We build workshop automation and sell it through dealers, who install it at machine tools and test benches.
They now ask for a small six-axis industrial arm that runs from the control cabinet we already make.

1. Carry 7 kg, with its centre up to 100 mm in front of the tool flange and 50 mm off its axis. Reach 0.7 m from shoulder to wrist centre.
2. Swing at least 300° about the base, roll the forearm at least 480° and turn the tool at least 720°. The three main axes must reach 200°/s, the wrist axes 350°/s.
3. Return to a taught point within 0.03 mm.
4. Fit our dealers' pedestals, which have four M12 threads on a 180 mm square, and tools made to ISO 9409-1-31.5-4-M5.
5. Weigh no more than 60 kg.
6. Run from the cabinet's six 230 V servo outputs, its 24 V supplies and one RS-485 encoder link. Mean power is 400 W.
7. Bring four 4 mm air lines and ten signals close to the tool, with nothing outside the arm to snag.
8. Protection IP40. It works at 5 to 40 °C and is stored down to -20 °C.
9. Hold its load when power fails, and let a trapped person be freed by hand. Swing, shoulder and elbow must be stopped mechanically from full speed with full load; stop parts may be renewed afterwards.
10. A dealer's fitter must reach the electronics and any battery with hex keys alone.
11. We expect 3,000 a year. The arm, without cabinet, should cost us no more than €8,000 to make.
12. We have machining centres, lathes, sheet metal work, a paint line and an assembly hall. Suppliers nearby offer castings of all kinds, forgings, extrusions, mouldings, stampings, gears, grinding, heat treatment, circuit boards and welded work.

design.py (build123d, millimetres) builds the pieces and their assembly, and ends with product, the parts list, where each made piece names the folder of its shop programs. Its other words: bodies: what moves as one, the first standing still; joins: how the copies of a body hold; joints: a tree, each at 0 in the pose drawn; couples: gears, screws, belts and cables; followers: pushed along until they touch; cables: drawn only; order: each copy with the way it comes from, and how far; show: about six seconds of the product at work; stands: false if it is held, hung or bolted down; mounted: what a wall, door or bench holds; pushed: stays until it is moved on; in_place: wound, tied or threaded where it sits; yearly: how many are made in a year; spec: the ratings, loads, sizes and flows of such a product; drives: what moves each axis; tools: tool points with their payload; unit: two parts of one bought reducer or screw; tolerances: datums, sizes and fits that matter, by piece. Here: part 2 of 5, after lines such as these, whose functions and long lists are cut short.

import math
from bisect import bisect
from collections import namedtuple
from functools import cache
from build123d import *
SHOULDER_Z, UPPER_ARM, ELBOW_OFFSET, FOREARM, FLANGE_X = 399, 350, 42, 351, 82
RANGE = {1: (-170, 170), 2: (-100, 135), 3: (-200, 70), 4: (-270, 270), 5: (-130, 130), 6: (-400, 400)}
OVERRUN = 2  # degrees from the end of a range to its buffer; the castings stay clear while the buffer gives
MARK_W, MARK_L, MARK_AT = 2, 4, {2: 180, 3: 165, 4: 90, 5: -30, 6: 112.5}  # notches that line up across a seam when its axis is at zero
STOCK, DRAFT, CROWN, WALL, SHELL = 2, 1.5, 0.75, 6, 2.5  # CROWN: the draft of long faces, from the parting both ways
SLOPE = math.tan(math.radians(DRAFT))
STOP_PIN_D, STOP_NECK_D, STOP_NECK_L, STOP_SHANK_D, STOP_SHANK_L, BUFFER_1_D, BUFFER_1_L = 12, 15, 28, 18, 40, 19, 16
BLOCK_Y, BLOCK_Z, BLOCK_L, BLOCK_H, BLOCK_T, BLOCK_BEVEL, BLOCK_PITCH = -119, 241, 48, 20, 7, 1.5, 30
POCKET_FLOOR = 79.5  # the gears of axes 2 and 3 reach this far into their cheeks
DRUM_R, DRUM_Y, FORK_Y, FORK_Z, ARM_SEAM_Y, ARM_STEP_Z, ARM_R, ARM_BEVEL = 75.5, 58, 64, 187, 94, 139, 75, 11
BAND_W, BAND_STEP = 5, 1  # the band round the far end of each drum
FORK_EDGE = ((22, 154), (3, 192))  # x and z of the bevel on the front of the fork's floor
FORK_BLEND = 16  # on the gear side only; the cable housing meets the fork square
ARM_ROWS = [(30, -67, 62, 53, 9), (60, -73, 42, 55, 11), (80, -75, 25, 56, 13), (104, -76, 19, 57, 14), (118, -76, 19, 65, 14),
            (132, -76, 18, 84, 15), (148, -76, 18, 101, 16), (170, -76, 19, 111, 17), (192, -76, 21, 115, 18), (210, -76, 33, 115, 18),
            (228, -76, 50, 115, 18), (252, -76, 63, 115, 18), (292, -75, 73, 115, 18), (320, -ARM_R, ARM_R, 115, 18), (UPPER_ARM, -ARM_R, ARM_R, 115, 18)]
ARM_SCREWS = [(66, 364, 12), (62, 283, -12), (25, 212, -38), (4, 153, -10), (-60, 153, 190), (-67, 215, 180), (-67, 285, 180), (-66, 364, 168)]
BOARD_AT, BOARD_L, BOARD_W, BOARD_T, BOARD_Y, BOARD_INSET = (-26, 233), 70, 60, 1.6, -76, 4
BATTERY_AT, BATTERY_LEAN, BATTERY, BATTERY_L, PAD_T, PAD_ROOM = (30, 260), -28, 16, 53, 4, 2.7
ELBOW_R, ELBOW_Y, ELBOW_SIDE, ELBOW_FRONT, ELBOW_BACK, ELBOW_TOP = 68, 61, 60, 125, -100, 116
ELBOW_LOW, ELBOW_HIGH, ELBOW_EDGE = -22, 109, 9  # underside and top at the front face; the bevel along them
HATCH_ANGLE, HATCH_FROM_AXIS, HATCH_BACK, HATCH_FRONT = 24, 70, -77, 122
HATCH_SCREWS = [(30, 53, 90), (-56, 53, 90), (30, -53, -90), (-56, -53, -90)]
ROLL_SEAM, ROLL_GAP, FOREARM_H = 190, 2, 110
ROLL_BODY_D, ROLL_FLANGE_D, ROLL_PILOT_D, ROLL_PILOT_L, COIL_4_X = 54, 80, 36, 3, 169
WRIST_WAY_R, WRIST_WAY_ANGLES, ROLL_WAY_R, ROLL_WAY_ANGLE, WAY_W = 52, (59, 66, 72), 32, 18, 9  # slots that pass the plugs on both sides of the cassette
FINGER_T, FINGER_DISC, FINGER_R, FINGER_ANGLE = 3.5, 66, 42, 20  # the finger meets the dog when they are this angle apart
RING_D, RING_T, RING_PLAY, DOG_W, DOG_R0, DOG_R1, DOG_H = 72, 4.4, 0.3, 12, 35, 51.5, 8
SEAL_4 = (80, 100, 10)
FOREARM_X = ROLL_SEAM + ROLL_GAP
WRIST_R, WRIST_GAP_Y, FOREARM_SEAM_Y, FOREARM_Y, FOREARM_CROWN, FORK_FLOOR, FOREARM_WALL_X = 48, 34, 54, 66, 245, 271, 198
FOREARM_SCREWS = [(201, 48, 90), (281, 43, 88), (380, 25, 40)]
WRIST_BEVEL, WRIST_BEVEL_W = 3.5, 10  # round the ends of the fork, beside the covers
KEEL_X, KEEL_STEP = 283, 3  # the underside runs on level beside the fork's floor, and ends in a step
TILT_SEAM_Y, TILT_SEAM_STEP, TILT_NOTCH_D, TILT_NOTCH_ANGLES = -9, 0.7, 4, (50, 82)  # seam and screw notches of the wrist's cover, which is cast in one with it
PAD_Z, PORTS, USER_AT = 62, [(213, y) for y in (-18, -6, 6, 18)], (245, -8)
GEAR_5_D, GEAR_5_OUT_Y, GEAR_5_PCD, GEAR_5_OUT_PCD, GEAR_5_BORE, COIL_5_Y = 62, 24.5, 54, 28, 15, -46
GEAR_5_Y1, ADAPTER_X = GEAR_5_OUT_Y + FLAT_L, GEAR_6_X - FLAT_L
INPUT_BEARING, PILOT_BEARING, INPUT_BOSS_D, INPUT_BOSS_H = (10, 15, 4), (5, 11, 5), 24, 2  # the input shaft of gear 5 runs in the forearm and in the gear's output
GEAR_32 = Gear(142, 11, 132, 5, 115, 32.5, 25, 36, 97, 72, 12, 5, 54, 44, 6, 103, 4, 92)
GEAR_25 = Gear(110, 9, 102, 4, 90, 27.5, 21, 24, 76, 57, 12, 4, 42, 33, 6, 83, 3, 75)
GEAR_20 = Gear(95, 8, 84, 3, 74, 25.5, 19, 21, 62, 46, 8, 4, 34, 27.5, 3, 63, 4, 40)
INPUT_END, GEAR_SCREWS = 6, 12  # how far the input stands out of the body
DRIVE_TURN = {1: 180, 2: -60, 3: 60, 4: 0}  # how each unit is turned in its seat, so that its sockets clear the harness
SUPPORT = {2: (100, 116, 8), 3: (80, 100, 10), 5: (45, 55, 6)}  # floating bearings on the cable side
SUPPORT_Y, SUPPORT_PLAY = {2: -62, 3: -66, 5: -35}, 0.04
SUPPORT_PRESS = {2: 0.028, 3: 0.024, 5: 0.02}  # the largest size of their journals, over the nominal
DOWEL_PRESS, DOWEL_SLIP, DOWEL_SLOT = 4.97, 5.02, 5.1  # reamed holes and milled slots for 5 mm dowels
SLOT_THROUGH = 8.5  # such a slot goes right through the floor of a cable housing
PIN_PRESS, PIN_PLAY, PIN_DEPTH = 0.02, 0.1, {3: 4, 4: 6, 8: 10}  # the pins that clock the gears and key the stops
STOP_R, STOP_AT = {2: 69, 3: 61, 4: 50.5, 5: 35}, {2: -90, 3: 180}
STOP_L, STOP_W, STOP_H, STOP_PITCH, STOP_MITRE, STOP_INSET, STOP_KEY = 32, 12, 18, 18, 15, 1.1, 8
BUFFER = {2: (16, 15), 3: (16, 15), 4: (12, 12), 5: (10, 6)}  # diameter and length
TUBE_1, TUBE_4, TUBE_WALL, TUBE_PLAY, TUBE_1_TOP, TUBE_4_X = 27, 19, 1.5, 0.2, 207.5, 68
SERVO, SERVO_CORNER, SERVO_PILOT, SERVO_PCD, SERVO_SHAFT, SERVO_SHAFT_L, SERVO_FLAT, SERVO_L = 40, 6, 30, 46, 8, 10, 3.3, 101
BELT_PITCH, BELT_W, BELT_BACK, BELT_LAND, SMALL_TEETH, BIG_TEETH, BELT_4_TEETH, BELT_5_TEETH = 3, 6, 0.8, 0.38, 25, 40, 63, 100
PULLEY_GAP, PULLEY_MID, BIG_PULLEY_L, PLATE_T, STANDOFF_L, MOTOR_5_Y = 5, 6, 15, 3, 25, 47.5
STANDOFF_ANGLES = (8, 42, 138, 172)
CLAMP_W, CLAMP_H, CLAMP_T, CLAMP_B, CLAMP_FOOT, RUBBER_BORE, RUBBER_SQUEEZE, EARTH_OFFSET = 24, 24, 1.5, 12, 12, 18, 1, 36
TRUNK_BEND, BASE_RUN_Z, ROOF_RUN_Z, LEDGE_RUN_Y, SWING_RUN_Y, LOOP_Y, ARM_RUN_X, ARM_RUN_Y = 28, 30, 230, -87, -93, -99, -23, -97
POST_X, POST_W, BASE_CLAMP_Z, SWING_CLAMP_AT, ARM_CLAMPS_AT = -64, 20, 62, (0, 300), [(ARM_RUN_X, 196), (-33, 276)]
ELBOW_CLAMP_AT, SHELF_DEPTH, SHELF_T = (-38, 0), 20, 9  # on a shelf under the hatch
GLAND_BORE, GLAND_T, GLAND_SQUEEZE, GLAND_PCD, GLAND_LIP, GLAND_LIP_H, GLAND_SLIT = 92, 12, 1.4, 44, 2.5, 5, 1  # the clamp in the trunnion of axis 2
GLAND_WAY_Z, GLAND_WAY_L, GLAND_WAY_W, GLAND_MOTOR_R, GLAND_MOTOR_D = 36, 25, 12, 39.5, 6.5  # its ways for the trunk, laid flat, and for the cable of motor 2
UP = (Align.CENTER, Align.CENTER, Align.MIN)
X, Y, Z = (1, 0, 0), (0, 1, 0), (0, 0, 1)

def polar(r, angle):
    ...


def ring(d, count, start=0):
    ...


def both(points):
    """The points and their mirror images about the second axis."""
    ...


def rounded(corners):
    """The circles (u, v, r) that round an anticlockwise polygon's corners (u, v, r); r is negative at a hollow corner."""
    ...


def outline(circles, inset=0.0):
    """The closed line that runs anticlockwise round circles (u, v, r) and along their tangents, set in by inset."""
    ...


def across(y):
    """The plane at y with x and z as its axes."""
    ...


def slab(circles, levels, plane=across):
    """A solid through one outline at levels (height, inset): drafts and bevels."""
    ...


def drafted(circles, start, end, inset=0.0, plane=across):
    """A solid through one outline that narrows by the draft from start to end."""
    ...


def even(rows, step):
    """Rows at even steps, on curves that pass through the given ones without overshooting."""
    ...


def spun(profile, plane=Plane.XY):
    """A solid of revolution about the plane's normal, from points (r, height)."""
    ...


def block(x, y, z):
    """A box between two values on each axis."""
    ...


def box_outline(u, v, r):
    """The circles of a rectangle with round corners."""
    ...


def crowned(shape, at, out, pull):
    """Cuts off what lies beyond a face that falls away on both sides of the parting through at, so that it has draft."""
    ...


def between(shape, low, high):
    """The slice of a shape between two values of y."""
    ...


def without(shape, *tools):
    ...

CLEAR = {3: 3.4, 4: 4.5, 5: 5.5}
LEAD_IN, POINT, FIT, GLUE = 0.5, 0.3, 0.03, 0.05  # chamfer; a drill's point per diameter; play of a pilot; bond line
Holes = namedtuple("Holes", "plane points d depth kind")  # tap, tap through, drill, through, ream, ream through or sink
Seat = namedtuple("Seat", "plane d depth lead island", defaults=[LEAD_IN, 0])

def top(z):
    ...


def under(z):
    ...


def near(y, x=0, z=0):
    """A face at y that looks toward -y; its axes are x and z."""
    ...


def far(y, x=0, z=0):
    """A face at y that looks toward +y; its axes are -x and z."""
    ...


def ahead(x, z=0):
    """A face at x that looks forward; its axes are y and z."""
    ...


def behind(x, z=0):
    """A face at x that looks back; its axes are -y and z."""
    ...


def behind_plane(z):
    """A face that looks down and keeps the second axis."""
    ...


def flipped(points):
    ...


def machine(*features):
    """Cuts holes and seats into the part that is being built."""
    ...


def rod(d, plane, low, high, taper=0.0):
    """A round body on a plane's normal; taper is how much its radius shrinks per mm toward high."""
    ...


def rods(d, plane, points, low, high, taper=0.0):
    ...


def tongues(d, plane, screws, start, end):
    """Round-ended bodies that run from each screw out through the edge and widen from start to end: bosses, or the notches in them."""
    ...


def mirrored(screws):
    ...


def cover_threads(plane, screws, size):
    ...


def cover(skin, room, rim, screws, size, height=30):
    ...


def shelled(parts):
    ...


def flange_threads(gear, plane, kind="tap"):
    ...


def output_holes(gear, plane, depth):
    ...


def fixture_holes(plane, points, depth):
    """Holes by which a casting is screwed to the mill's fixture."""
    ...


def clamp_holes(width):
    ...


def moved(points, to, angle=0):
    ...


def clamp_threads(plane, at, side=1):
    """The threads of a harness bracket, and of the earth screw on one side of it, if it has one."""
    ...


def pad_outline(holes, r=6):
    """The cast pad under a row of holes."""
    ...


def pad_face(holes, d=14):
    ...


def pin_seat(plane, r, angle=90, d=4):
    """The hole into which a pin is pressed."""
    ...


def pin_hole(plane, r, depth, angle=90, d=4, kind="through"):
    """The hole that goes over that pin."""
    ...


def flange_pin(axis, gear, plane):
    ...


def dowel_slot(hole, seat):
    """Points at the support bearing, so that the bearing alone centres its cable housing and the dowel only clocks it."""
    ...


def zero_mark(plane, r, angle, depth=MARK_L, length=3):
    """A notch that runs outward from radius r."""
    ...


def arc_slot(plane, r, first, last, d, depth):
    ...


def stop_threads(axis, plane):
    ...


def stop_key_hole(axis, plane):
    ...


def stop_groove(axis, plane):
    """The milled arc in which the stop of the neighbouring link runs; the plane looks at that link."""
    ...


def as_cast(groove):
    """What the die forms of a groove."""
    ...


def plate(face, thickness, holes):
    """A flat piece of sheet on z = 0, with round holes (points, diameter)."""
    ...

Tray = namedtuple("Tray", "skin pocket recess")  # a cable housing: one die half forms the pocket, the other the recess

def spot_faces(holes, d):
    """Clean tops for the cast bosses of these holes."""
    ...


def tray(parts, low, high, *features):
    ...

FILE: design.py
BLOCK_SEATS = Holes(top(BLOCK_T), both([(BLOCK_PITCH / 2, 0)]), 9.5, 4.5, "sink")
BLOCK_HOLES = Holes(top(BLOCK_T - BLOCK_SEATS.depth), BLOCK_SEATS.points, CLEAR[5], BLOCK_T - BLOCK_SEATS.depth, "through")


def make_rim_block():
    with BuildPart() as rim_block:
        with BuildSketch():
            SlotOverall(BLOCK_L, BLOCK_H)
        extrude(amount=BLOCK_T)
        chamfer(rim_block.faces().sort_by(Axis.Z)[-1].edges(), BLOCK_BEVEL)
        machine(BLOCK_SEATS, BLOCK_HOLES)
    return rim_block.part


def hat(width, height):
    """A strap of sheet over something of this width and height, with a screw in each foot."""
    middle, edge = width / 2 + CLAMP_T / 2, width / 2 + CLAMP_T + CLAMP_FOOT
    with BuildPart() as strap:
        with BuildLine(Plane.XZ) as line:
            right = [(middle, height + CLAMP_T / 2), (middle, CLAMP_T / 2), (edge, CLAMP_T / 2)]
            FilletPolyline(*[(-x, z) for x, z in right[::-1]], *right, radius=1 + CLAMP_T / 2)
        with BuildSketch(Plane.YZ.offset(-edge)):
            Rectangle(CLAMP_B, CLAMP_T, align=UP[1:])
        sweep(path=line.wire())
        with Locations(*clamp_holes(width)):
            Hole(CLEAR[4] / 2)
    return strap.part


def make_harness_bracket():
    return hat(CLAMP_W, CLAMP_H)


def make_battery_strap():
    return hat(BATTERY + 2, BATTERY + PAD_ROOM)


# Upper arm
ARM_ROOM = [(0, UPPER_ARM, ARM_R - 9), (-59, ARM_STEP_Z + 19, 9), (1, ARM_STEP_Z + 19, 9), (63.5, 180, -53), (-10, 285, 73)]
GEAR_3_FACE = ELBOW_Y + GEAR_25.height
GEAR_2_BORE = Seat(far(DRUM_Y), GEAR_32.body, 17)
GEAR_2_THREADS = flange_threads(GEAR_32, far(DRUM_Y))
GEAR_2_PIN = flange_pin(2, GEAR_32, far(DRUM_Y))
GEAR_3_PILOT = Seat(near(POCKET_FLOOR, 0, UPPER_ARM), GEAR_25.out_d, GEAR_3_FACE - POCKET_FLOOR)
GEAR_3_SEAT = Seat(far(GEAR_3_FACE + 7.5, 0, UPPER_ARM), GEAR_25.out_pcd + 12, 1.5, 0)
GEAR_3_HOLES = output_holes(GEAR_25, GEAR_3_SEAT.plane.offset(-GEAR_3_SEAT.depth), 6)
GEAR_3_PIN_HOLE = pin_hole(near(GEAR_3_FACE, 0, UPPER_ARM), GEAR_25.out_pcd / 2, GEAR_3_HOLES.depth)
ARM_THREADS = cover_threads(far(ARM_SEAM_Y), mirrored(ARM_SCREWS), 4)
WAIST_THREADS = Holes(near(-FORK_Y), [(-50, 166), (-56, 178), (1, 166), (-1, 178)], 5, 10, "tap")
WAIST_DOWEL = Holes(near(-FORK_Y), [(-46, 153)], DOWEL_PRESS, 7, "ream")
WAIST_WINDOW = box_outline((ARM_RUN_X - 14, ARM_RUN_X + 14), (ARM_STEP_Z + 9, FORK_Z - 8), 5)
ARM_FIXTURE = [fixture_holes(GEAR_3_SEAT.plane, ring(96, 4, 45), GEAR_3_FACE + 7.5 - POCKET_FLOOR), fixture_holes(far(FORK_Y + 7), [(26, 158), (24, 175)], 8)]
STOP_2_THREADS = stop_threads(2, near(-DRUM_Y))
STOP_2_KEY_HOLE = stop_key_hole(2, near(-DRUM_Y))
DRUM_MARK = zero_mark(near(-DRUM_Y), DRUM_R - 2, MARK_AT[2])
GLAND_SEAT = Seat(near(SUPPORT_Y[2] - SUPPORT[2][2]), GLAND_BORE, GLAND_T + 4)
STOP_SEATS = Holes(top(STOP_H), both([(STOP_PITCH / 2, 0)]), 9, 5, "sink")
STOP_HOLES = Holes(top(STOP_H - STOP_SEATS.depth), STOP_SEATS.points, CLEAR[5], STOP_H - STOP_SEATS.depth, "through")
STOP_KEY_SEAT = pin_seat(under(0), 0, d=STOP_KEY)


def make_stop_block():  # its ends are mitred to meet the buffers squarely, and a pin takes the shear
    with BuildPart() as stop:
        with BuildSketch():
            Trapezoid(STOP_L + STOP_W * math.tan(math.radians(STOP_MITRE)), STOP_W, 90 - STOP_MITRE)
        extrude(amount=STOP_H)
        machine(STOP_SEATS, STOP_HOLES, STOP_KEY_SEAT)
    return stop.part


def trunnion(axis, face_y):
    """The journal of a floating bearing and the shoulder behind it, as spigots that stand on the link's near face."""
    d, _, width = SUPPORT[axis]
    return Seat(near(SUPPORT_Y[axis] - width), d + SUPPORT_PRESS[axis], width), Seat(near(SUPPORT_Y[axis]), d + 4, face_y - SUPPORT_Y[axis], 0)


def turned_away(axis, face_y, outer):
    """What is cut from the near face round a trunnion."""
    journal, shoulder = trunnion(axis, face_y)
    end, r = -journal.plane.origin.Y, journal.d / 2
    return spun([(0, end + 5), (0, end), (r - LEAD_IN, end), (r, end - LEAD_IN), (r, end - journal.depth), (shoulder.d / 2, end - journal.depth),
                 (shoulder.d / 2, -face_y), (outer, -face_y), (outer, end + 5)], near(0))


def drum(r, half, axis, step=0):
    """A cast barrel about y with its trunnion; step sinks the cover on the wrist's near side."""
    end, d = trunnion(axis, 0)[0].plane.origin.Y - STOCK, SUPPORT[axis][0] + 7
    edge, seam = (r + 0.5 - y * SLOPE * 0.7 for y in (half + STOCK, half - BAND_W))
    band = [(seam, half - BAND_W), (seam - BAND_STEP, half - BAND_W), (edge - BAND_STEP, half + STOCK)]
    lid = [(r + 0.5 + TILT_SEAM_Y * SLOPE * 0.7 - sunk, TILT_SEAM_Y) for sunk in (step, 0) if step]
    return spun([(0, end), (d / 2, end), (d / 2 + 0.4, -half - STOCK), (edge - step, -half - STOCK), *lid, (r + 0.5, 0), *band, (0, half + STOCK)], far(0))


def arm_section(z, back, front, half, bevel):
    lean = SLOPE * 0.7 * (half - bevel)
    side = [(front - lean, half - bevel, 6), (front - lean - ARM_BEVEL, half, 4), (back + lean + ARM_BEVEL, half, 4), (back + lean, half - bevel, 6)]
    return top(z) * outline(rounded([(front, 0, 0), *side, (back, 0, 0), *[(x, -y, r) for x, y, r in side[::-1]]]))


@cache
def arm_body(wall=0):
    """The whole upper arm with its covers: a loft from the drum to the elbow, closed by half a turn about the elbow's axis."""
    rows = even(ARM_ROWS, 16)
    rise = [math.hypot(1, (b[3] - a[3]) / (b[0] - a[0])) for a, b in zip([rows[0]] + rows, rows[1:] + [rows[-1]])]
    swing = [math.hypot(1, (b[2] - a[2]) / (b[0] - a[0])) for a, b in zip([rows[0]] + rows, rows[1:] + [rows[-1]])]
    sections = [arm_section(z, back + wall, front - wall * s, half - wall * r, bevel - wall / 2) for (z, back, front, half, bevel), r, s in zip(rows, rise, swing)]
    end = Face(sections[-1]) & block((-200, 0), (-200, 200), (0, 600))
    return Solid.make_loft(sections) + Solid.revolve(end.face(), 180, Axis((0, 0, UPPER_ARM), Y))


@cache
def arm_skin():
    return between(arm_body(), -200, ARM_SEAM_Y + STOCK) + drum(DRUM_R, DRUM_Y, 2)


@cache
def arm_gap(blend=FORK_BLEND):
    """The fork, the place of the cable housing, and the hollow for the flange of gear 3."""
    edge = [(FORK_Y, 500), (-130, 500), (-130, ARM_STEP_Z - 4), (-FORK_Y - STOCK, ARM_STEP_Z - 0.5), (-FORK_Y - STOCK, FORK_Z - 1)]
    fork = slab(rounded([(FORK_Y, FORK_Z + 6, blend), *((y, z, 0) for y, z in edge)]), [(-120, 0), (120, 0)], Plane.YZ.offset)
    (x0, z0), (x1, z1) = FORK_EDGE
    bevel = slab(rounded([(x0, z0, 5), (x0 + 20, z0, 5), (x0 + 20, z1 + 14, 5), (x1, z1 + 14, 5), (x1, z1, 5)]), [(-FORK_Y - STOCK - 1, -4), (FORK_Y - 0.5, 3)])
    return fork + bevel + rod(GEAR_25.flange + 6, far(0, 0, UPPER_ARM), FORK_Y - 1, POCKET_FLOOR, SLOPE)


@cache
def arm_pocket():
    """Under the far cover: shallow behind the gear, deep and ribbed below it."""
    floor = GEAR_3_SEAT.plane.origin.Y
    pocket = drafted(ARM_ROOM, ARM_SEAM_Y + 5, FORK_Y + 7)
    hub = rod(GEAR_25.flange + 20, far(0, 0, UPPER_ARM), floor, FORK_Y, -SLOPE) + drafted(box_outline((-90, 90), (UPPER_ARM - 40, 500), 3), FORK_Y, floor)
    ribs = [drafted([(x0, ARM_STEP_Z, 3), (x1, UPPER_ARM - 56, 3)], FORK_Y, floor - 4) for x0, x1 in ((-42, -34), (-16, 28))]
    return without(pocket, hub, *ribs, *tongues(9, near(ARM_SEAM_Y), ARM_SCREWS, -6, 30))


@cache
def arm_core():
    bore, wall = GEAR_32.body / 2 - STOCK, DRUM_R - 7
    neck = GLAND_BORE / 2 - 1.5
    rows = [(30, -56, 50, 41), (60, -66, 34, 47), (80, -68, 18, 49), (104, -69, 12, 50), (117, -69, 12, 56), (128, -69, 12, 68), (132, -69, 12, 69)]
    with BuildPart() as core:
        add(spun([(0, -95), (neck, -95), (neck, -DRUM_Y + 1), (wall - 8, -DRUM_Y + 9), (wall, -DRUM_Y + 11), (wall, DRUM_Y - 20), (wall - 4, DRUM_Y - 16), (bore, DRUM_Y - 16), (bore, 85), (0, 85)], far(0)))
        add(Solid.make_loft([top(z) * outline(box_outline((back, front), (-half, half), 14)) for z, back, front, half in rows], ruled=True))
        add([spun([(bore + 0.5, 0), (bore + 0.5, -15.5), (wall + 3, -15.5), (wall + 3, 0)], far(DRUM_Y)), slab([(*p, 6.5) for p in STOP_2_THREADS.points], [(-DRUM_Y, 0), (20 - DRUM_Y, 0)])], mode=Mode.SUBTRACT)
        waist = [(ARM_STEP_Z - 12, 11, -0.5), (FORK_EDGE[0][1], 11, -0.5), (FORK_Z - 10, 1, -0.5), (FORK_Z - 7, 1, 3)]
        add(Solid.make_loft([top(z) * outline(box_outline((-69, front), (-FORK_Y + 15, FORK_Y - 1), 14), inset) for z, front, inset in waist], ruled=True))
        add(slab(WAIST_WINDOW, [(-FORK_Y + 20, 0), (-FORK_Y - 25, 0)]))
    return core.part


def make_upper_arm():
    with BuildPart() as arm:
        add(between(arm_skin(), -200, ARM_SEAM_Y))
        for hollow in (arm_gap(), arm_pocket(), arm_core(), turned_away(2, -DRUM_Y, DRUM_R + 3), rod(2 * DRUM_R + 6, far(DRUM_Y), 0, 5)):
            add(hollow, mode=Mode.SUBTRACT)
        add(block((-95, 95), (-FORK_Y - 40, -FORK_Y), (ARM_STEP_Z, FORK_Z + 5)), mode=Mode.SUBTRACT)
        machine(GEAR_2_BORE, GEAR_2_THREADS, GEAR_2_PIN, GEAR_3_PILOT, GEAR_3_SEAT, GEAR_3_HOLES, GEAR_3_PIN_HOLE, ARM_THREADS)
        machine(WAIST_THREADS, WAIST_DOWEL, STOP_2_THREADS, STOP_2_KEY_HOLE, DRUM_MARK, GLAND_SEAT, *ARM_FIXTURE)
    return arm.part


# The gland in the trunnion of axis 2, from the trunnion's end. Three screws draw two plates together, and the slit rubber between them grips the bore and the cables.
# So the harness flexes only in the free loop under the swing's cover, and lies still where it passes the motor
GLAND_MOTOR_AT, GLAND_INNER_D = polar(GLAND_MOTOR_R, 90 - DRIVE_TURN[2]), GLAND_BORE - 2
GLAND_HOLES = Holes(top(PLATE_T), ring(GLAND_PCD, 3, 90), CLEAR[4], PLATE_T, "through")
GLAND_THREADS = GLAND_HOLES._replace(d=4, kind="tap through")


def gland_ways(levels):
    """The two ways through the gland, at levels (height, widening)."""
    trunk = [(side * (GLAND_WAY_L - GLAND_WAY_W) / 2, GLAND_WAY_Z, GLAND_WAY_W / 2) for side in (-1, 1)]
    motor = spun([(0, levels[0][0]), *((GLAND_MOTOR_D / 2 + out, h) for h, out in levels), (0, levels[-1][0])])
    return [slab(trunk, [(h, -out) for h, out in levels], top), Pos(*GLAND_MOTOR_AT) * motor]


def gland_slits(trunk_width, motor_width, height):
    """From the ways out through the rim, so that the cables are laid in with their plugs on."""
    return [Rot(0, 0, angle) * block((r, GLAND_BORE), (-width / 2, width / 2), (-height, height))
            for angle, r, width in ((90, GLAND_WAY_Z, trunk_width), (90 - DRIVE_TURN[2], GLAND_MOTOR_R, motor_width))]


def make_gland_rubber():
    """Drawn free, from its middle. Bell-mouthed lips stand through the plates and keep the cables off their edges."""
    half, r = (GLAND_T + GLAND_SQUEEZE) / 2, GLAND_BORE / 2
    end = GLAND_T / 2 + GLAND_LIP_H
    bell = [(half - 2, 0.1), (end - 2, 0.6), (end + 0.5, 1.7)]
    with BuildPart() as rubber:
        add(spun([(0, -half), (r - 0.4, -half), (r + 0.2, 0), (r - 0.4, half), (0, half)]))
        add(gland_ways([(-end, GLAND_LIP - 0.2), (0, GLAND_LIP), (end, GLAND_LIP - 0.2)]))
        add(gland_ways([*((-h, out) for h, out in bell[::-1]), (0, 0), *bell]) + gland_slits(GLAND_SLIT, GLAND_SLIT, end + 0.5), mode=Mode.SUBTRACT)
        add(rods(CLEAR[4], top(0), GLAND_HOLES.points, -end, end), mode=Mode.SUBTRACT)
    return rubber.part


def gland_plate(d, *holes):
    out = GLAND_LIP + 0.3
    with BuildPart() as disc:
        Cylinder(d / 2, PLATE_T, align=UP)
        add(gland_ways([(-1, out), (PLATE_T + 1, out)]) + gland_slits(GLAND_WAY_L + 2 * out, GLAND_MOTOR_D + 2 * out, PLATE_T + 1), mode=Mode.SUBTRACT)
        fillet([edge for edge in disc.edges().filter_by(Axis.Z) if edge.center().Y > 1 and math.hypot(edge.center().X, edge.center().Y) > d / 2 - 0.1], 1.5)
        machine(*holes)
    return disc.part


def make_gland_outer_plate():  # stops on the trunnion's end, clear of the bearing
    return gland_plate(SUPPORT[2][0] - 2, GLAND_HOLES)


def make_gland_inner_plate():
    return gland_plate(GLAND_INNER_D, GLAND_THREADS)


BOARD_HOLES = both([(BOARD_L / 2 - BOARD_INSET, s * (BOARD_W / 2 - BOARD_INSET)) for s in (1, -1)])
SUPPORT_3_SEAT = Seat(far(-FORK_Y, 0, UPPER_ARM), SUPPORT[3][1] + SUPPORT_PLAY, 14)
GROOVE_3 = stop_groove(3, SUPPORT_3_SEAT.plane)
ARM_HOUSING_SEATS = Holes(near(-FORK_Y - 8), WAIST_THREADS.points, 9.5, 1, "sink")
ARM_HOUSING_HOLES = Holes(far(-FORK_Y), flipped(WAIST_THREADS.points), CLEAR[5], 7, "through")
ARM_HOUSING_SLOT = dowel_slot(WAIST_DOWEL, SUPPORT_3_SEAT)._replace(depth=SLOT_THROUGH)
ARM_HOUSING_MARK = zero_mark(SUPPORT_3_SEAT.plane, ARM_R - 2.5, 180 - MARK_AT[3])
ARM_HOUSING_THREADS = cover_threads(near(-ARM_SEAM_Y), ARM_SCREWS, 4)
ARM_CLAMP_THREADS = [clamp_threads(near(ARM_RUN_Y + CLAMP_H / 2), at, side) for at, side in zip(ARM_CLAMPS_AT, (-1, 0))]
BOARD_THREADS = Holes(near(BOARD_Y), moved(BOARD_HOLES, BOARD_AT), 3, 6, "tap")
BATTERY_THREADS = Holes(near(BOARD_Y), moved(clamp_holes(BATTERY + 2), BATTERY_AT, BATTERY_LEAN), 4, 7.6, "tap")


@cache
def arm_housing():
    rim, inner, centre = near(-ARM_SEAM_Y), far(-FORK_Y, 0, UPPER_ARM), near(0, 0, UPPER_ARM)
    skin = between(arm_body(), -ARM_SEAM_Y - STOCK, -FORK_Y + STOCK).split(Plane((0, -FORK_Y, ARM_STEP_Z + 0.5), z_dir=(0, SLOPE, 1)))
    pads = [drafted(pad_outline(holes), -FORK_Y, holes.plane.origin.Y - 1) for holes in (*ARM_CLAMP_THREADS, BATTERY_THREADS)]
    bosses, hub_y = pads + rods(7, BOARD_THREADS.plane, BOARD_THREADS.points, 1, -8, -SLOPE), FORK_Y + GROOVE_3.depth + 4
    webs = [box_outline((-90, 90), (UPPER_ARM - 50, 500), 3), box_outline((-37, -9), (ARM_CLAMPS_AT[1][1], UPPER_ARM), 3)]
    hub = rod(2 * ARM_R - 6, centre, FORK_Y, hub_y, SLOPE) + [drafted(web, -FORK_Y, -hub_y) for web in webs]
    lowest = [(x, z, -90) for x, z, _ in ARM_SCREWS[3:5]]
    pocket = without(drafted(ARM_ROOM, -ARM_SEAM_Y - 5, -FORK_Y - 8), hub, *tongues(9, rim, ARM_SCREWS, 6, -30), *tongues(8.6, rim, lowest, 6, -30), *bosses)
    return Tray(skin, pocket, [rod(SUPPORT[3][1] - 7, inner, 4, -24, SLOPE), as_cast(GROOVE_3), drafted(WAIST_WINDOW, -FORK_Y + 4, -FORK_Y - 10, -0.5)])


def make_arm_cable_housing():
    return tray(arm_housing(), -ARM_SEAM_Y, -FORK_Y, SUPPORT_3_SEAT, GROOVE_3, ARM_HOUSING_SEATS, ARM_HOUSING_HOLES, ARM_HOUSING_SLOT, ARM_HOUSING_MARK, ARM_HOUSING_THREADS,
                *map(pad_face, (*ARM_CLAMP_THREADS, BATTERY_THREADS)), spot_faces(BOARD_THREADS, 9), *ARM_CLAMP_THREADS, BOARD_THREADS, BATTERY_THREADS)


@cache
def arm_cover(side):
    skin, room = (between(arm_body(wall), side * start, side * 200) for wall, start in ((0, ARM_SEAM_Y), (SHELL, ARM_SEAM_Y - 1)))
    return cover(skin, room, *((far(ARM_SEAM_Y), mirrored(ARM_SCREWS)) if side > 0 else (near(-ARM_SEAM_Y), ARM_SCREWS)), 4)


@cache
def make_near_arm_cover():
    return shelled(arm_cover(-1))


def make_far_arm_cover():
    with BuildPart() as far_cover:
        add(mirror(make_near_arm_cover(), Plane.XZ, mode=Mode.PRIVATE))
    return far_cover.part


def make_measuring_board():
    return plate(Face(outline(box_outline((-BOARD_L / 2, BOARD_L / 2), (-BOARD_W / 2, BOARD_W / 2), 2))), BOARD_T, [(BOARD_HOLES, 3.2)])


# Elbow housing, extender and roll shaft
HATCH = Plane.XY.rotated((0, -HATCH_ANGLE, 0)).offset(HATCH_FROM_AXIS)
ELBOW_PROFILE = rounded([(ELBOW_FRONT + 30, ELBOW_LOW + 5, 12), (ELBOW_FRONT + 30, ELBOW_HIGH - 6, 12), (50, ELBOW_HIGH + 15, 12), (ELBOW_BACK, ELBOW_HIGH + 15, 12),
                         (ELBOW_BACK, 4, 40), (-42, -50, 30)])
GEAR_3_BORE = Seat(far(ELBOW_Y), GEAR_25.body, 16)
GEAR_3_THREADS = flange_threads(GEAR_25, far(ELBOW_Y))
GEAR_3_PIN = flange_pin(3, GEAR_25, far(ELBOW_Y))
STOP_3_THREADS = stop_threads(3, near(-ELBOW_Y))
STOP_3_KEY_HOLE = stop_key_hole(3, near(-ELBOW_Y))
ELBOW_MARK = zero_mark(near(-ELBOW_SIDE), ARM_R - 3, MARK_AT[3], 0.8, 8)
GEAR_4_BORE = Seat(ahead(ELBOW_FRONT, ELBOW_OFFSET), GEAR_20.body, 15)
GEAR_4_THREADS = Holes(GEAR_4_BORE.plane, ring(GEAR_20.pcd, GEAR_SCREWS, 15), GEAR_20.screw, 9, "tap")
GEAR_4_PIN = flange_pin(4, GEAR_20, GEAR_4_BORE.plane)
EXTENDER_THREADS = Holes(GEAR_4_BORE.plane, both([(48, 43), (48, -43)]), 5, 14, "tap through")
EXTENDER_DOWELS = Holes(GEAR_4_BORE.plane, both([(28, -52)]), DOWEL_PRESS, 7, "ream")

WRIST_WAY = arc_slot(GEAR_4_BORE.plane, WRIST_WAY_R, WRIST_WAY_ANGLES[0], WRIST_WAY_ANGLES[-1] + 3, WAY_W, 14.5)
HATCH_THREADS = cover_threads(HATCH, HATCH_SCREWS, 4)
SHELF_THREADS = clamp_threads(HATCH.offset(-SHELF_DEPTH), ELBOW_CLAMP_AT)._replace(depth=SHELF_T, kind="tap through")
SHELF_FACE = pad_face(SHELF_THREADS, 18)
LOAD_BOSS_X = ELBOW_FRONT - 13  # takes the extra load on the forearm


def hatch_outline(back=HATCH_BACK, side=ELBOW_SIDE - 0.5, nose=12):
    half = [(back, -side, 14), (HATCH_FRONT - 34, -side, 60), (HATCH_FRONT, nose - side, 12)]
    return rounded(half + [(u, -v, r) for u, v, r in half[::-1]])


@cache
def elbow_skin():
    levels = [(ELBOW_SIDE, ELBOW_EDGE + 1), (ELBOW_SIDE - ELBOW_EDGE, 1)]
    body = slab(ELBOW_PROFILE, [(-y, inset) for y, inset in levels] + [(0, 0)] + levels[::-1])
    body = body + spun([(0, -36), (5, -36), (8.2, -30), (9, 0), (8.2, 30), (5, 36), (0, 36)], far(0, LOAD_BOSS_X, ELBOW_HIGH + 2))
    body = crowned(crowned(body, HATCH.offset(STOCK + 0.5).origin, HATCH.z_dir, Y), (ELBOW_FRONT + STOCK + 0.5, 0, 0), X, Y)
    return body + drum(ELBOW_R, ELBOW_Y, 3)


@cache
def elbow_core():
    inner, neck, bore = ELBOW_SIDE - 5, SUPPORT[3][0] / 2 - 5, GEAR_25.body / 2 - STOCK
    levels = [(inner, 13), (inner - 7, 6)]
    with BuildPart() as core:
        add(slab(ELBOW_PROFILE, [(-y, inset) for y, inset in levels] + levels[::-1]))
        split(bisect_by=Plane.YZ.offset(ELBOW_FRONT - 14), keep=Keep.BOTTOM)
        split(bisect_by=HATCH.offset(-WALL), keep=Keep.BOTTOM)
        add(slab(hatch_outline(), [(-WALL - 1, 8), (22, 8)], HATCH.offset))
        add(rod(2 * ELBOW_R - 12, far(0), -inner + 1, inner - 1))
        add(tongues(10, HATCH, HATCH_SCREWS, 24, -15), mode=Mode.SUBTRACT)
        add(rod(GEAR_25.flange + 6, far(ELBOW_Y), 0, -15), mode=Mode.SUBTRACT)
        add(slab([(*p, 6.5) for p in STOP_3_THREADS.points], [(-ELBOW_Y, 0), (20 - ELBOW_Y, 0)]), mode=Mode.SUBTRACT)
        add(slab([(ELBOW_BACK, 0, 8), (*max(SHELF_THREADS.points), 8)], [(-SHELF_T, 0), (1, 0)], SHELF_THREADS.plane.offset), mode=Mode.SUBTRACT)
        add(spun([(0, -100), (neck, -100), (neck, 0), (bore, 0), (bore, 88), (0, 88)], far(0)))
        add(rod(GEAR_20.body - 2 * STOCK, GEAR_4_BORE.plane, -20, 25))
    return core.part


def make_elbow_housing():
    with BuildPart() as housing:
        add(elbow_skin())
        add(elbow_core(), mode=Mode.SUBTRACT)
        split(bisect_by=HATCH, keep=Keep.BOTTOM)
        split(bisect_by=GEAR_4_BORE.plane, keep=Keep.BOTTOM)
        add([turned_away(3, -ELBOW_Y, ELBOW_R + 3), rod(2 * ELBOW_R + 6, far(ELBOW_Y), 0, 5)], mode=Mode.SUBTRACT)
        machine(GEAR_3_BORE, GEAR_3_THREADS, GEAR_3_PIN, STOP_3_THREADS, STOP_3_KEY_HOLE, ELBOW_MARK, HATCH_THREADS, SHELF_FACE, SHELF_THREADS)
        machine(GEAR_4_BORE, GEAR_4_THREADS, GEAR_4_PIN, EXTENDER_THREADS, EXTENDER_DOWELS, WRIST_WAY)
    return housing.part


@cache
def elbow_cover():
    """In the frame of the slanted hatch: a wedge with a level top and leaning sides."""
    rise = 76

    def wedge(wall, start):
        crest = hatch_outline(HATCH_BACK + rise * math.tan(math.radians(HATCH_ANGLE - 2)), ELBOW_SIDE - 24)
        with BuildPart() as body:
            add(Solid.make_loft([top(start) * outline(hatch_outline(), wall), top(rise + 16) * outline(crest, wall)], ruled=True))
            add(HATCH.location.inverse() * slab([(ELBOW_BACK + 55, ELBOW_TOP - 80, 80 - wall), (-150, -60, 0), (200, -60, 0), (200, ELBOW_TOP - wall, 0)], [(-80, 0), (80, 0)]), mode=Mode.INTERSECT)
            roof = [face for face in body.faces() if face.normal_at().dot(HATCH.to_local_coords(HATCH.origin + Z)) > 0.8]
            fillet([edge for face in roof for edge in face.edges() if sum(edge in other.edges() for other in roof) == 1], 4 - wall)
        return body.part

    return cover(wedge(0, 0), wedge(SHELL, -1), top(0), HATCH_SCREWS, 4, rise + 16)


def make_elbow_cover():
    return shelled(elbow_cover())


EXTENDER_SEATS = Holes(ahead(ROLL_SEAM), EXTENDER_THREADS.points, 9.5, ROLL_SEAM - ELBOW_FRONT - 20, "sink")
EXTENDER_HOLES = Holes(behind(ELBOW_FRONT), EXTENDER_THREADS.points, CLEAR[5], 20, "through")
EXTENDER_DOWEL_HOLES = Holes(behind(ELBOW_FRONT), EXTENDER_DOWELS.points, DOWEL_SLIP, 7.5, "ream")
SEAL_4_SEAT = Seat(ahead(ROLL_SEAM), SEAL_4[1], SEAL_4[2] + 0.3)
COIL_4_D, COIL_4_HUB, COIL_4_L, COIL_WALL, COIL_EAR = 94, 72, 19.5, 1.5, 3
COIL_4_SEAT = Seat(behind(COIL_4_X - 1.5), COIL_4_D + 1, 1.5, 0)
COIL_4_THREADS = Holes(behind(COIL_4_X), both([polar(COIL_4_D / 2 + 3.5, angle) for angle in (-22.5, 22.5)]), 3, 6.5, "tap")
COIL_4_EAR_SEATS = Holes(COIL_4_SEAT.plane, COIL_4_THREADS.points, 10, COIL_4_SEAT.depth, "sink")
EXTENDER_MARK = zero_mark(ahead(ROLL_SEAM), FOREARM_H / 2 - 1.5, MARK_AT[4])
# The floating stop of axis 4: a finger on the roll shaft takes the dog of a loose ring along, until the dog meets a buffer in the extender
GEAR_4_FACE = ELBOW_FRONT + GEAR_20.height
RING_SWING = RANGE[4][1] + OVERRUN + FINGER_ANGLE - 180
BUFFER_4_ANGLE = RING_SWING - 90 + math.degrees(math.asin((DOG_W + BUFFER[4][0]) / 2 / STOP_R[4]))
RIB_4_X = GEAR_4_FACE - 7
COIL_4_WAY = Seat(behind(RIB_4_X), COIL_4_SEAT.d, COIL_4_X - RIB_4_X, 0)  # past the ribs
BUFFER_4_SEATS = [Seat(behind(RIB_4_X).shift_origin((RIB_4_X, y, z)), BUFFER[4][0] + 0.2, BUFFER[4][1], 0) for y, z in both([polar(STOP_R[4], BUFFER_4_ANGLE)])]


def extender_section(x, inset=0):
    t = (x - ELBOW_FRONT) / (ROLL_SEAM - ELBOW_FRONT)
    low, high = ((1 - t) * (z - ELBOW_OFFSET) + t * end for z, end in ((ELBOW_LOW + 0.5, -FOREARM_H / 2), (ELBOW_HIGH - 0.5, FOREARM_H / 2)))
    side, edge = ELBOW_SIDE + 0.5 - t, ELBOW_EDGE - 3 * t
    half = [(side - edge, low, 8), (side, low + edge, 8), (side, high - edge, 8), (side - edge, high, 8)]
    return Plane.YZ.offset(x) * outline(rounded(half + [(-y, z, r) for y, z, r in half[::-1]]), inset)


@cache
def extender():
    skin = Solid.make_loft([extender_section(ELBOW_FRONT - STOCK), extender_section(ROLL_SEAM + STOCK)], ruled=True)
    room = Solid.make_loft([extender_section(ELBOW_FRONT - 4, 4.5), extender_section(COIL_4_X - 1.5, 5.5)], ruled=True)
    corners = [box_outline(*(sorted((v - math.copysign(8, v), 2 * v)) for v in screw), 8) for screw in EXTENDER_THREADS.points]
    columns = [drafted(corner, COIL_4_X + 6, ELBOW_FRONT - 6, plane=Plane.YZ.offset) for corner in corners]
    dowels = [(y, z, -90) for y, z in EXTENDER_DOWELS.points]
    back = [(*polar(r, BUFFER_4_ANGLE + angle), 4) for r, angle in ((STOP_R[4], 2), (70, -3), (70, 8), (STOP_R[4], 11))]
    rib = drafted(back, COIL_4_X + 6, RIB_4_X, plane=Plane.YZ.offset)
    room = without(room, *columns, rib, rib.mirror(Plane.XZ), *tongues(10, ahead(ELBOW_FRONT), dowels, -6, 50))
    front = spun([(0, COIL_4_X - 3), (COIL_4_HUB / 2 + 0.7, COIL_4_X - 3), (COIL_4_HUB / 2 + 1.1, ROLL_SEAM - 9), (SEAL_4[1] / 2 - STOCK, ROLL_SEAM - 9),
                  (SEAL_4[1] / 2 - 1.5, ROLL_SEAM + 4), (0, ROLL_SEAM + 4)], ahead(0))
    return Tray(skin, front, [room])


def make_extender():
    with BuildPart() as housing:
        add(extender().skin)
        add([extender().pocket, *extender().recess], mode=Mode.SUBTRACT)
        add(block((ELBOW_FRONT, ROLL_SEAM), (-100, 100), (-100, 100)), mode=Mode.INTERSECT)
        machine(SEAL_4_SEAT, COIL_4_WAY, COIL_4_EAR_SEATS, EXTENDER_SEATS, EXTENDER_HOLES, EXTENDER_DOWEL_HOLES, COIL_4_THREADS, EXTENDER_MARK, *BUFFER_4_SEATS)
    return housing.part


def turned(outside, inside):
    """A turned piece about z from its two contours (r, z), both from the bottom up."""
    with BuildPart() as piece:
        with BuildSketch(Plane.XZ):
            Polygon(*outside, *inside[::-1], align=None)
        revolve(axis=Axis.Z)
    return piece.part


def step_up(d, z, lead=LEAD_IN):
    """The chamfered lower end of a diameter."""
    return [(d / 2 - lead, z), (d / 2, z + lead)]


def step_down(d, z, lead=LEAD_IN):
    """The chamfered upper end of a diameter."""
    return [(d / 2, z - lead), (d / 2 - lead, z)]


def mouth(d, z, way):
    """The chamfered end of a bore: way is -1 at its lower end, 1 at its upper one."""
    return [(d / 2 + LEAD_IN, z), (d / 2, z - way * LEAD_IN)][::-way]


ROLL_X = GEAR_4_FACE + FINGER_T
ROLL_L, ROLL_FLANGE_L, ROLL_FLAT, ROLL_FLAT_L, ROLL_TAIL = FOREARM_X - ROLL_X, 12, ROLL_BODY_D / 2 - 1, COIL_4_X - ROLL_X + 2, ROLL_PILOT_L + FINGER_T
ROLL_OUTSIDE = [*step_up(ROLL_PILOT_D - FIT, -ROLL_TAIL), ((ROLL_PILOT_D - FIT) / 2, 0), *step_up(ROLL_BODY_D, 0), (ROLL_BODY_D / 2, ROLL_L - ROLL_FLANGE_L),
                *step_up(ROLL_FLANGE_D, ROLL_L - ROLL_FLANGE_L, 1), *step_down(ROLL_FLANGE_D, ROLL_L), ((ROLL_PILOT_D - FIT) / 2, ROLL_L), *step_down(ROLL_PILOT_D - FIT, ROLL_L + ROLL_PILOT_L)]
ROLL_INSIDE = [*mouth(TUBE_4 + GLUE, -ROLL_TAIL, -1), *mouth(TUBE_4 + GLUE, ROLL_L + ROLL_PILOT_L, 1)]
ROLL_HOLES = output_holes(GEAR_20, top(ROLL_L), ROLL_L)._replace(d=5)
ROLL_PIN_HOLE, ROLL_PIN = pin_hole(behind_plane(0), GEAR_20.out_pcd / 2, 5.5, kind="drill"), pin_seat(top(ROLL_L), GEAR_20.out_pcd / 2)
ROLL_WAYS = [arc_slot(top(ROLL_L), ROLL_WAY_R, angle - ROLL_WAY_ANGLE, angle + ROLL_WAY_ANGLE, WAY_W, ROLL_FLANGE_L + 0.5) for angle in (90, 270)]


def make_roll_shaft():
    with BuildPart() as shaft:
        add(turned(ROLL_OUTSIDE, ROLL_INSIDE))
        add(block((-20, 20), (-ROLL_FLAT, -ROLL_BODY_D), (0, ROLL_FLAT_L)), mode=Mode.SUBTRACT)  # drives the hub of the flat circuit
        machine(ROLL_HOLES, ROLL_PIN_HOLE, ROLL_PIN, *ROLL_WAYS)
    return shaft.part


def make_stop_finger():  # clamped between gear 4 and the roll shaft
    lean = math.radians(FINGER_ANGLE)
    flank = [((v * math.sin(lean) - DOG_W / 2) / math.cos(lean), v) for v in (FINGER_DISC / 2 - 3, FINGER_R)]
    with BuildSketch() as blank:
        Circle(FINGER_DISC / 2)
        Polygon(*flank, *flipped(flank[::-1]), align=None)
        fillet([corner for corner in vertices() if corner.Y > FINGER_DISC / 4], 1)
    return plate(blank.face(), FINGER_T, [([(0, 0)], ROLL_PILOT_D + 0.3), (ROLL_HOLES.points + ROLL_PIN.points, CLEAR[4])])


RING_BORE = Seat(top(RING_T), GEAR_20.out_d + RING_PLAY, RING_T + 0.3)


def stop_ring_outline(blend=6):
    side = DOG_W / 2 + blend
    root = math.sqrt((RING_D / 2 + blend) ** 2 - side ** 2) + 0.1
    return [(0, 0, RING_D / 2), (-side, -root, -blend), (1 - DOG_W / 2, 1 - DOG_R1, 1), (DOG_W / 2 - 1, 1 - DOG_R1, 1), (side, -root, -blend)]


def make_stop_ring():  # runs greased on the output of gear 4
    with BuildPart() as stop:
        extrude(Face(outline(stop_ring_outline())), amount=DOG_H, dir=Z)
        add(block((-RING_D, RING_D), (-DOG_R0, RING_D), (RING_T, DOG_H)), mode=Mode.SUBTRACT)
        add([block((side * DOG_W / 2, side * RING_D), (-RING_D, 0), (RING_T, DOG_H)) for side in (1, -1)], mode=Mode.SUBTRACT)
        machine(RING_BORE)
    return stop.part


STOP_PIN_L = STOP_NECK_L + BUFFER_1_L
STOP_PIN_OUTSIDE = [*step_up(STOP_SHANK_D - GLUE, -STOP_SHANK_L), ((STOP_SHANK_D - GLUE) / 2, 0), (STOP_NECK_D / 2 + 1, 1.5), (STOP_NECK_D / 2, 5), (STOP_NECK_D / 2, STOP_NECK_L),
                    (STOP_PIN_D / 2, STOP_NECK_L), *step_down(STOP_PIN_D, STOP_PIN_L)]


def make_stop_pin():  # of axis 1; in a crash its long neck bends at half of the force that the swing's lug bears, and takes 300 J
    return turned(STOP_PIN_OUTSIDE, [(0, -STOP_SHANK_L), (0, STOP_PIN_L)])


def tube(d, length):
    with BuildPart() as sleeve:
        Cylinder(d / 2, length, align=UP)
        Hole(d / 2 - TUBE_WALL)
    return sleeve.part


def make_cable_tube():
    return tube(TUBE_1, TUBE_1_TOP - TUBE_1_Z)


def make_air_tube_sleeve():
    return tube(TUBE_4, FOREARM_X - TUBE_4_X)


def pitch_radius(teeth):
    return teeth * BELT_PITCH / (2 * math.pi)


def centres(first, second, teeth):
    """The distance at which a belt of so many teeth is taut on two pulleys."""
    step, distance = pitch_radius(first) - pitch_radius(second), teeth * BELT_PITCH / 4
    for _ in range(20):
        angle = math.asin(step / distance)
        distance = ((teeth - (first + second) / 2) * BELT_PITCH - 2 * angle * step) / (2 * math.cos(angle))
    return distance


BELT_4_C, BELT_5_C = centres(BIG_TEETH, SMALL_TEETH, BELT_4_TEETH), centres(SMALL_TEETH, SMALL_TEETH, BELT_5_TEETH)
SERVO_HOLES = ring(SERVO_PCD, 4, 45)
STANDOFFS = [polar(GEAR_20.rear_pcd / 2, angle) for angle in STANDOFF_ANGLES]
PLATE_5_SLOTS = both([(14, 30), (14, -30)])


def motor_plate(edge, slots, way, *holes):
    """The plate of a small motor, centred on its shaft; the slots let it slide to tension the belt."""
    with BuildSketch() as blank:
        add(Face(outline(rounded(edge))))
        with Locations(*slots):
            SlotCenterToCenter(3, CLEAR[4], rotation=way, mode=Mode.SUBTRACT)
    return plate(blank.face(), PLATE_T, [([(0, 0)], SERVO_PILOT + 0.2), (SERVO_HOLES, CLEAR[3]), *holes])


def make_motor_4_plate():
    right = [(13, -31, 4), (22, -49, 3), (38, -49, 4), (38, -30, 8), (23, -6, 10), (21, 20, 5)]
    return motor_plate(right + [(-u, v, r) for u, v, r in right[::-1]], moved(STANDOFFS, (0, -BELT_4_C)), 90)


def make_motor_5_plate():
    return motor_plate([(-22, -36, 4), (22, -36, 4), (22, 36, 4), (-22, 36, 4)], PLATE_5_SLOTS, 0)


# Forearm, in the frame of axis 4
MOTOR_5_X = FOREARM - BELT_5_C
FOREARM_PROFILE = [(FOREARM, 0, WRIST_R), (FOREARM_X - 30, FOREARM_H / 2 - 9, 10), (FOREARM_X - 30, -FOREARM_H / 2 + 9, 10)]
FOREARM_COVER_SCREWS = FOREARM_SCREWS + [(x, -z, -angle) for x, z, angle in FOREARM_SCREWS]
FOREARM_THREADS = cover_threads(far(FOREARM_SEAM_Y), mirrored(FOREARM_COVER_SCREWS), 3)
ROLL_PILOT = Seat(behind(FOREARM_X), ROLL_PILOT_D, FOREARM_WALL_X - FOREARM_X + 4)
FOREARM_BOLT_HOLES = output_holes(GEAR_20, behind(FOREARM_X), FOREARM_WALL_X - FOREARM_X + 3)
FOREARM_PIN_HOLE = pin_hole(behind(FOREARM_X), GEAR_20.out_pcd / 2, FOREARM_BOLT_HOLES.depth)
FOREARM_WAYS = [way._replace(plane=behind(FOREARM_X), depth=FOREARM_BOLT_HOLES.depth) for way in ROLL_WAYS]
FOREARM_MARK = EXTENDER_MARK._replace(plane=behind(FOREARM_X))
INPUT_Y = GEAR_5_Y1 - INPUT_BOSS_H
GEAR_5_SEAT = Seat(near(WRIST_GAP_Y, FOREARM), GEAR_5_D, INPUT_Y - WRIST_GAP_Y)
GEAR_5_FLOOR = Seat(near(INPUT_Y, FOREARM), GEAR_5_D, INPUT_BOSS_H, 0, INPUT_BOSS_D)
INPUT_SEAT = Seat(GEAR_5_FLOOR.plane, INPUT_BEARING[1] + 0.02, INPUT_BEARING[2], 0.3)  # the bearing is bonded in against a lip
INPUT_LIP = Holes(far(FOREARM_SEAM_Y, FOREARM), [(0, 0)], INPUT_BEARING[1] - 1.5, FOREARM_SEAM_Y - INPUT_Y, "through")
GEAR_5_HOLES = Holes(far(FOREARM_SEAM_Y, FOREARM), ring(GEAR_5_PCD, 8), CLEAR[3], FOREARM_SEAM_Y - GEAR_5_Y1, "through")
PLATE_5_THREADS = Holes(far(MOTOR_5_Y, MOTOR_5_X), PLATE_5_SLOTS, 4, MOTOR_5_Y - WRIST_GAP_Y, "tap through")
PLATE_5_POCKET = box_outline((MOTOR_5_X - 26, MOTOR_5_X + 26), (-39, 39), 6)
TUB_THREADS = Holes(near(-WRIST_GAP_Y), [(x, s * z) for x, z in ((229, 43), (264, 41)) for s in (1, -1)], 4, 9, "tap")
TUB_DOWEL = Holes(near(-WRIST_GAP_Y), [(214, -45)], DOWEL_PRESS, 7, "ream")
FORK_THREADS = Holes(ahead(FORK_FLOOR), both([(18, 42), (18, -42)]), 3, 6, "tap")
PORT_THREADS = Holes(top(PAD_Z), PORTS, 8, 16, "tap through")
USER_THREAD = Holes(top(PAD_Z), [USER_AT], 16, 16, "tap through")
FORK_WINDOW, WALL_PAD = 28, 29


def forearm_body(low, high):
    start = FOREARM_SEAM_Y - WRIST_BEVEL_W

    def section(y):
        end = (FOREARM, 0, WRIST_R - WRIST_BEVEL * max(0, abs(y) - start) / WRIST_BEVEL_W)
        return across(y) * outline([end, *FOREARM_PROFILE[1:]], abs(y) * SLOPE * 0.7)

    return Solid.make_loft([section(y) for y in (low, *(y for y in (-start, 0, start) if low < y < high), high)], ruled=True)


@cache
def forearm_skin():
    back, front = FOREARM_X + 5, FORK_FLOOR - 8
    pad = slab(rounded([(back, -31, 12), (front, -31, 12), (front + 0.8, 0, 8), (front, 31, 12), (back, 31, 12), (back - 0.8, 0, 8)]), [(FOREARM_H / 2 - 5, 0), (PAD_Z + 3, 7)], top)
    low = -FOREARM_H / 2
    keel = rounded([(FOREARM_X + 20, low + 0.5, 4), (KEEL_X, low, 4), (KEEL_X + KEEL_STEP, low + 8, 4), (FOREARM_X + 20, low + 8.5, 4)])
    body = forearm_body(-WRIST_GAP_Y - STOCK, FOREARM_SEAM_Y + STOCK) + crowned(pad, (0, 0, PAD_Z + 1.5), Z, Y)
    body += slab(keel, [(-WRIST_GAP_Y / 2, KEEL_STEP + 0.5), (0, 0), (FOREARM_SEAM_Y - WRIST_BEVEL_W - 1, 0.8), (FOREARM_SEAM_Y - 4, 3.8)])
    return crowned(body, (FOREARM_X - STOCK, 0, 0), (-1, 0, 0), Y)


@cache
def forearm_hollows():
    """From the near side: the fork, the tub of motor 5 and the window between them. From the far side: the pocket of the motor's plate."""
    low = -WRIST_GAP_Y - 5
    fork = slab(box_outline((FORK_FLOOR + 1, FOREARM + 60), (-70, 70), 6), [(low, 0), (WRIST_GAP_Y, 4)]) + rod(GEAR_5_D - 2 * STOCK, GEAR_5_SEAT.plane, 1, 1 - GEAR_5_SEAT.depth, SLOPE)
    tub = drafted(rounded([(FOREARM_WALL_X - 1.5, -49, 6), (FORK_FLOOR - 9, -46, 6), (FORK_FLOOR - 9, 46, 6), (FOREARM_WALL_X - 1.5, 49, 6)]), low, WRIST_GAP_Y)
    pad = drafted(box_outline((FOREARM_X - 5, FOREARM_WALL_X + 3), (-WALL_PAD, WALL_PAD), 2), WRIST_GAP_Y + 1, low - 1)
    columns = [(x, z, 0 if x > 260 else math.copysign(90, z)) for x, z in TUB_THREADS.points + TUB_DOWEL.points]
    tub = without(tub, pad, *tongues(8, near(-WRIST_GAP_Y), columns, 6, -2 * WRIST_GAP_Y - 1))
    window = drafted(box_outline((FORK_FLOOR - 16, FORK_FLOOR + 8), (-FORK_WINDOW - 1.5, FORK_WINDOW + 1.5), 3), low, FORK_WINDOW)
    motor = drafted(box_outline((MOTOR_5_X - 24, MOTOR_5_X + 23), (-22.5, 22.5), 6), FOREARM_SEAM_Y, WRIST_GAP_Y - 2)
    pocket = drafted(PLATE_5_POCKET, FOREARM_SEAM_Y + 4, MOTOR_5_Y + 1.5, 1)
    lighter = drafted(box_outline((FORK_FLOOR, FOREARM - 38), (-34, 34), 8), FOREARM_SEAM_Y + 4, WRIST_GAP_Y + 7)
    return [fork + tub + window], [pocket + motor, lighter]


def make_forearm():
    with BuildPart() as forearm:
        add(forearm_skin())
        add([hollow for side in forearm_hollows() for hollow in side], mode=Mode.SUBTRACT)
        add(block((FOREARM_X, 600), (-WRIST_GAP_Y, FOREARM_SEAM_Y), (-100, PAD_Z)), mode=Mode.INTERSECT)
        add(block((FORK_FLOOR, FORK_FLOOR + 10), (-50, WRIST_GAP_Y - 0.5), (-70, 70)), mode=Mode.SUBTRACT)
        add(slab([(FOREARM_WALL_X + 7, s * WALL_PAD, 7) for s in (1, -1)], [(-50, 0), (WALL_PAD, 0)]), mode=Mode.SUBTRACT)  # seat of the roll screws
        add(slab(PLATE_5_POCKET, [(MOTOR_5_Y, 0), (FOREARM_SEAM_Y + 1, 0)]), mode=Mode.SUBTRACT)
        machine(ROLL_PILOT, FOREARM_BOLT_HOLES, FOREARM_PIN_HOLE, *FOREARM_WAYS, GEAR_5_SEAT, GEAR_5_HOLES, PLATE_5_THREADS, FOREARM_THREADS, TUB_THREADS, TUB_DOWEL)
        machine(GEAR_5_FLOOR, INPUT_SEAT, INPUT_LIP, FORK_THREADS, PORT_THREADS, USER_THREAD, FOREARM_MARK)
    return forearm.part


def make_fork_plate():
    return plate(Face(outline(box_outline((-WRIST_GAP_Y + 0.4, WRIST_GAP_Y - 1), (-49, 49), 2))), 1.5, [(FORK_THREADS.points, CLEAR[3])])


COIL_5_D, COIL_5_L, COIL_5_BORE, TILT_BORE = 62, 11, 33, 39
SUPPORT_5_SEAT = Seat(far(-WRIST_GAP_Y, FOREARM), SUPPORT[5][1] + SUPPORT_PLAY, 9)
COIL_5_SEAT = Seat(near(COIL_5_Y - 1, FOREARM), COIL_5_D + 2, 1, 0)
COIL_5_THREADS = Holes(near(COIL_5_Y, FOREARM), [polar(COIL_5_D / 2 + 4, angle) for angle in (125, -125)], 3, 6, "tap")
FOREARM_EARTH = Holes(near(COIL_5_Y - 2, FOREARM), [(-42, 20)], 4, 8.5, "tap")
WRIST_HOUSING_SEATS = Holes(near(-FOREARM_SEAM_Y), TUB_THREADS.points, 8, FOREARM_SEAM_Y - WRIST_GAP_Y - 8, "sink")
WRIST_HOUSING_HOLES = Holes(far(-WRIST_GAP_Y), flipped(TUB_THREADS.points), CLEAR[4], 8, "through")
WRIST_HOUSING_SLOT = dowel_slot(TUB_DOWEL, SUPPORT_5_SEAT)
WRIST_HOUSING_MARK = zero_mark(SUPPORT_5_SEAT.plane, WRIST_R - 2, 180 - MARK_AT[5])
STOP_5_SEAT = Holes(SUPPORT_5_SEAT.plane, [(STOP_R[5], 0)], STOP_KEY - PIN_PRESS, 1 - COIL_5_Y - WRIST_GAP_Y, "ream through")
WRIST_HOUSING_THREADS = cover_threads(near(-FOREARM_SEAM_Y), FOREARM_COVER_SCREWS, 3)


@cache
def wrist_housing():
    skin = forearm_body(-FOREARM_SEAM_Y - STOCK, -WRIST_GAP_Y + STOCK).split(Plane((FOREARM_X, -WRIST_GAP_Y, 0), z_dir=(1, SLOPE, 0)))
    room = [(FOREARM, 0, 37), (FOREARM_X + 13, 28, 7), (FOREARM_X + 13, -28, 7)]
    hub = drafted(box_outline((FOREARM - STOP_R[5] - 11, FOREARM + 60), (-60, 60), 3), -WRIST_GAP_Y, COIL_5_Y - 1)
    bosses = tongues(7.5, near(-FOREARM_SEAM_Y), FOREARM_COVER_SCREWS, 5, WRIST_GAP_Y + 2 - FOREARM_SEAM_Y) + rods(11, FOREARM_EARTH.plane, FOREARM_EARTH.points, 1, -12, -SLOPE)
    pocket = without(drafted(room, -FOREARM_SEAM_Y - 4, -WRIST_GAP_Y - 5), hub, *bosses)
    window = drafted(box_outline((FOREARM_WALL_X + 2, FORK_FLOOR - 10), (-34, 34), 7), -WRIST_GAP_Y + 4, -WRIST_GAP_Y - 7)
    return Tray(skin, pocket, [window, rod(SUPPORT[5][1] - 5, SUPPORT_5_SEAT.plane, 4, -15, SLOPE)])


def make_wrist_cable_housing():
    return tray(wrist_housing(), -FOREARM_SEAM_Y, -WRIST_GAP_Y, SUPPORT_5_SEAT, COIL_5_SEAT, spot_faces(COIL_5_THREADS, 10), COIL_5_THREADS, WRIST_HOUSING_SEATS,
                WRIST_HOUSING_HOLES, WRIST_HOUSING_SLOT, WRIST_HOUSING_MARK, WRIST_HOUSING_THREADS, STOP_5_SEAT, spot_faces(FOREARM_EARTH, 13), FOREARM_EARTH)


@cache
def forearm_cover():
    """Crowned across, and rounded off all round, most at the wrist."""
    def pillow(wall, start):
        levels = [(start, 1, 0.3), (FOREARM_SEAM_Y + 4 - wall / 3, 2.2, 1), (FOREARM_Y - 3.2 - wall * 0.7, 5.5, 2.8), (FOREARM_Y + 0.5 - wall * 0.9, 12.5, 6.5)]
        corner = FOREARM_H / 2 - 11
        body = Solid.make_loft([across(-y) * outline([(FOREARM, 0, WRIST_R - WRIST_BEVEL - nose), (FOREARM_X + 10, corner, 10 - back), (FOREARM_X + 10, -corner, 10 - back)], wall)
                                for y, nose, back in levels])
        return body & Pos(0, FOREARM_CROWN - FOREARM_Y) * rod(2 * (FOREARM_CROWN - wall), ahead(0), 0, 600)

    return cover(pillow(0, FOREARM_SEAM_Y), pillow(2, FOREARM_SEAM_Y - 1), near(-FOREARM_SEAM_Y), FOREARM_COVER_SCREWS, 3, 16)


def make_forearm_cover():
    return shelled(forearm_cover())
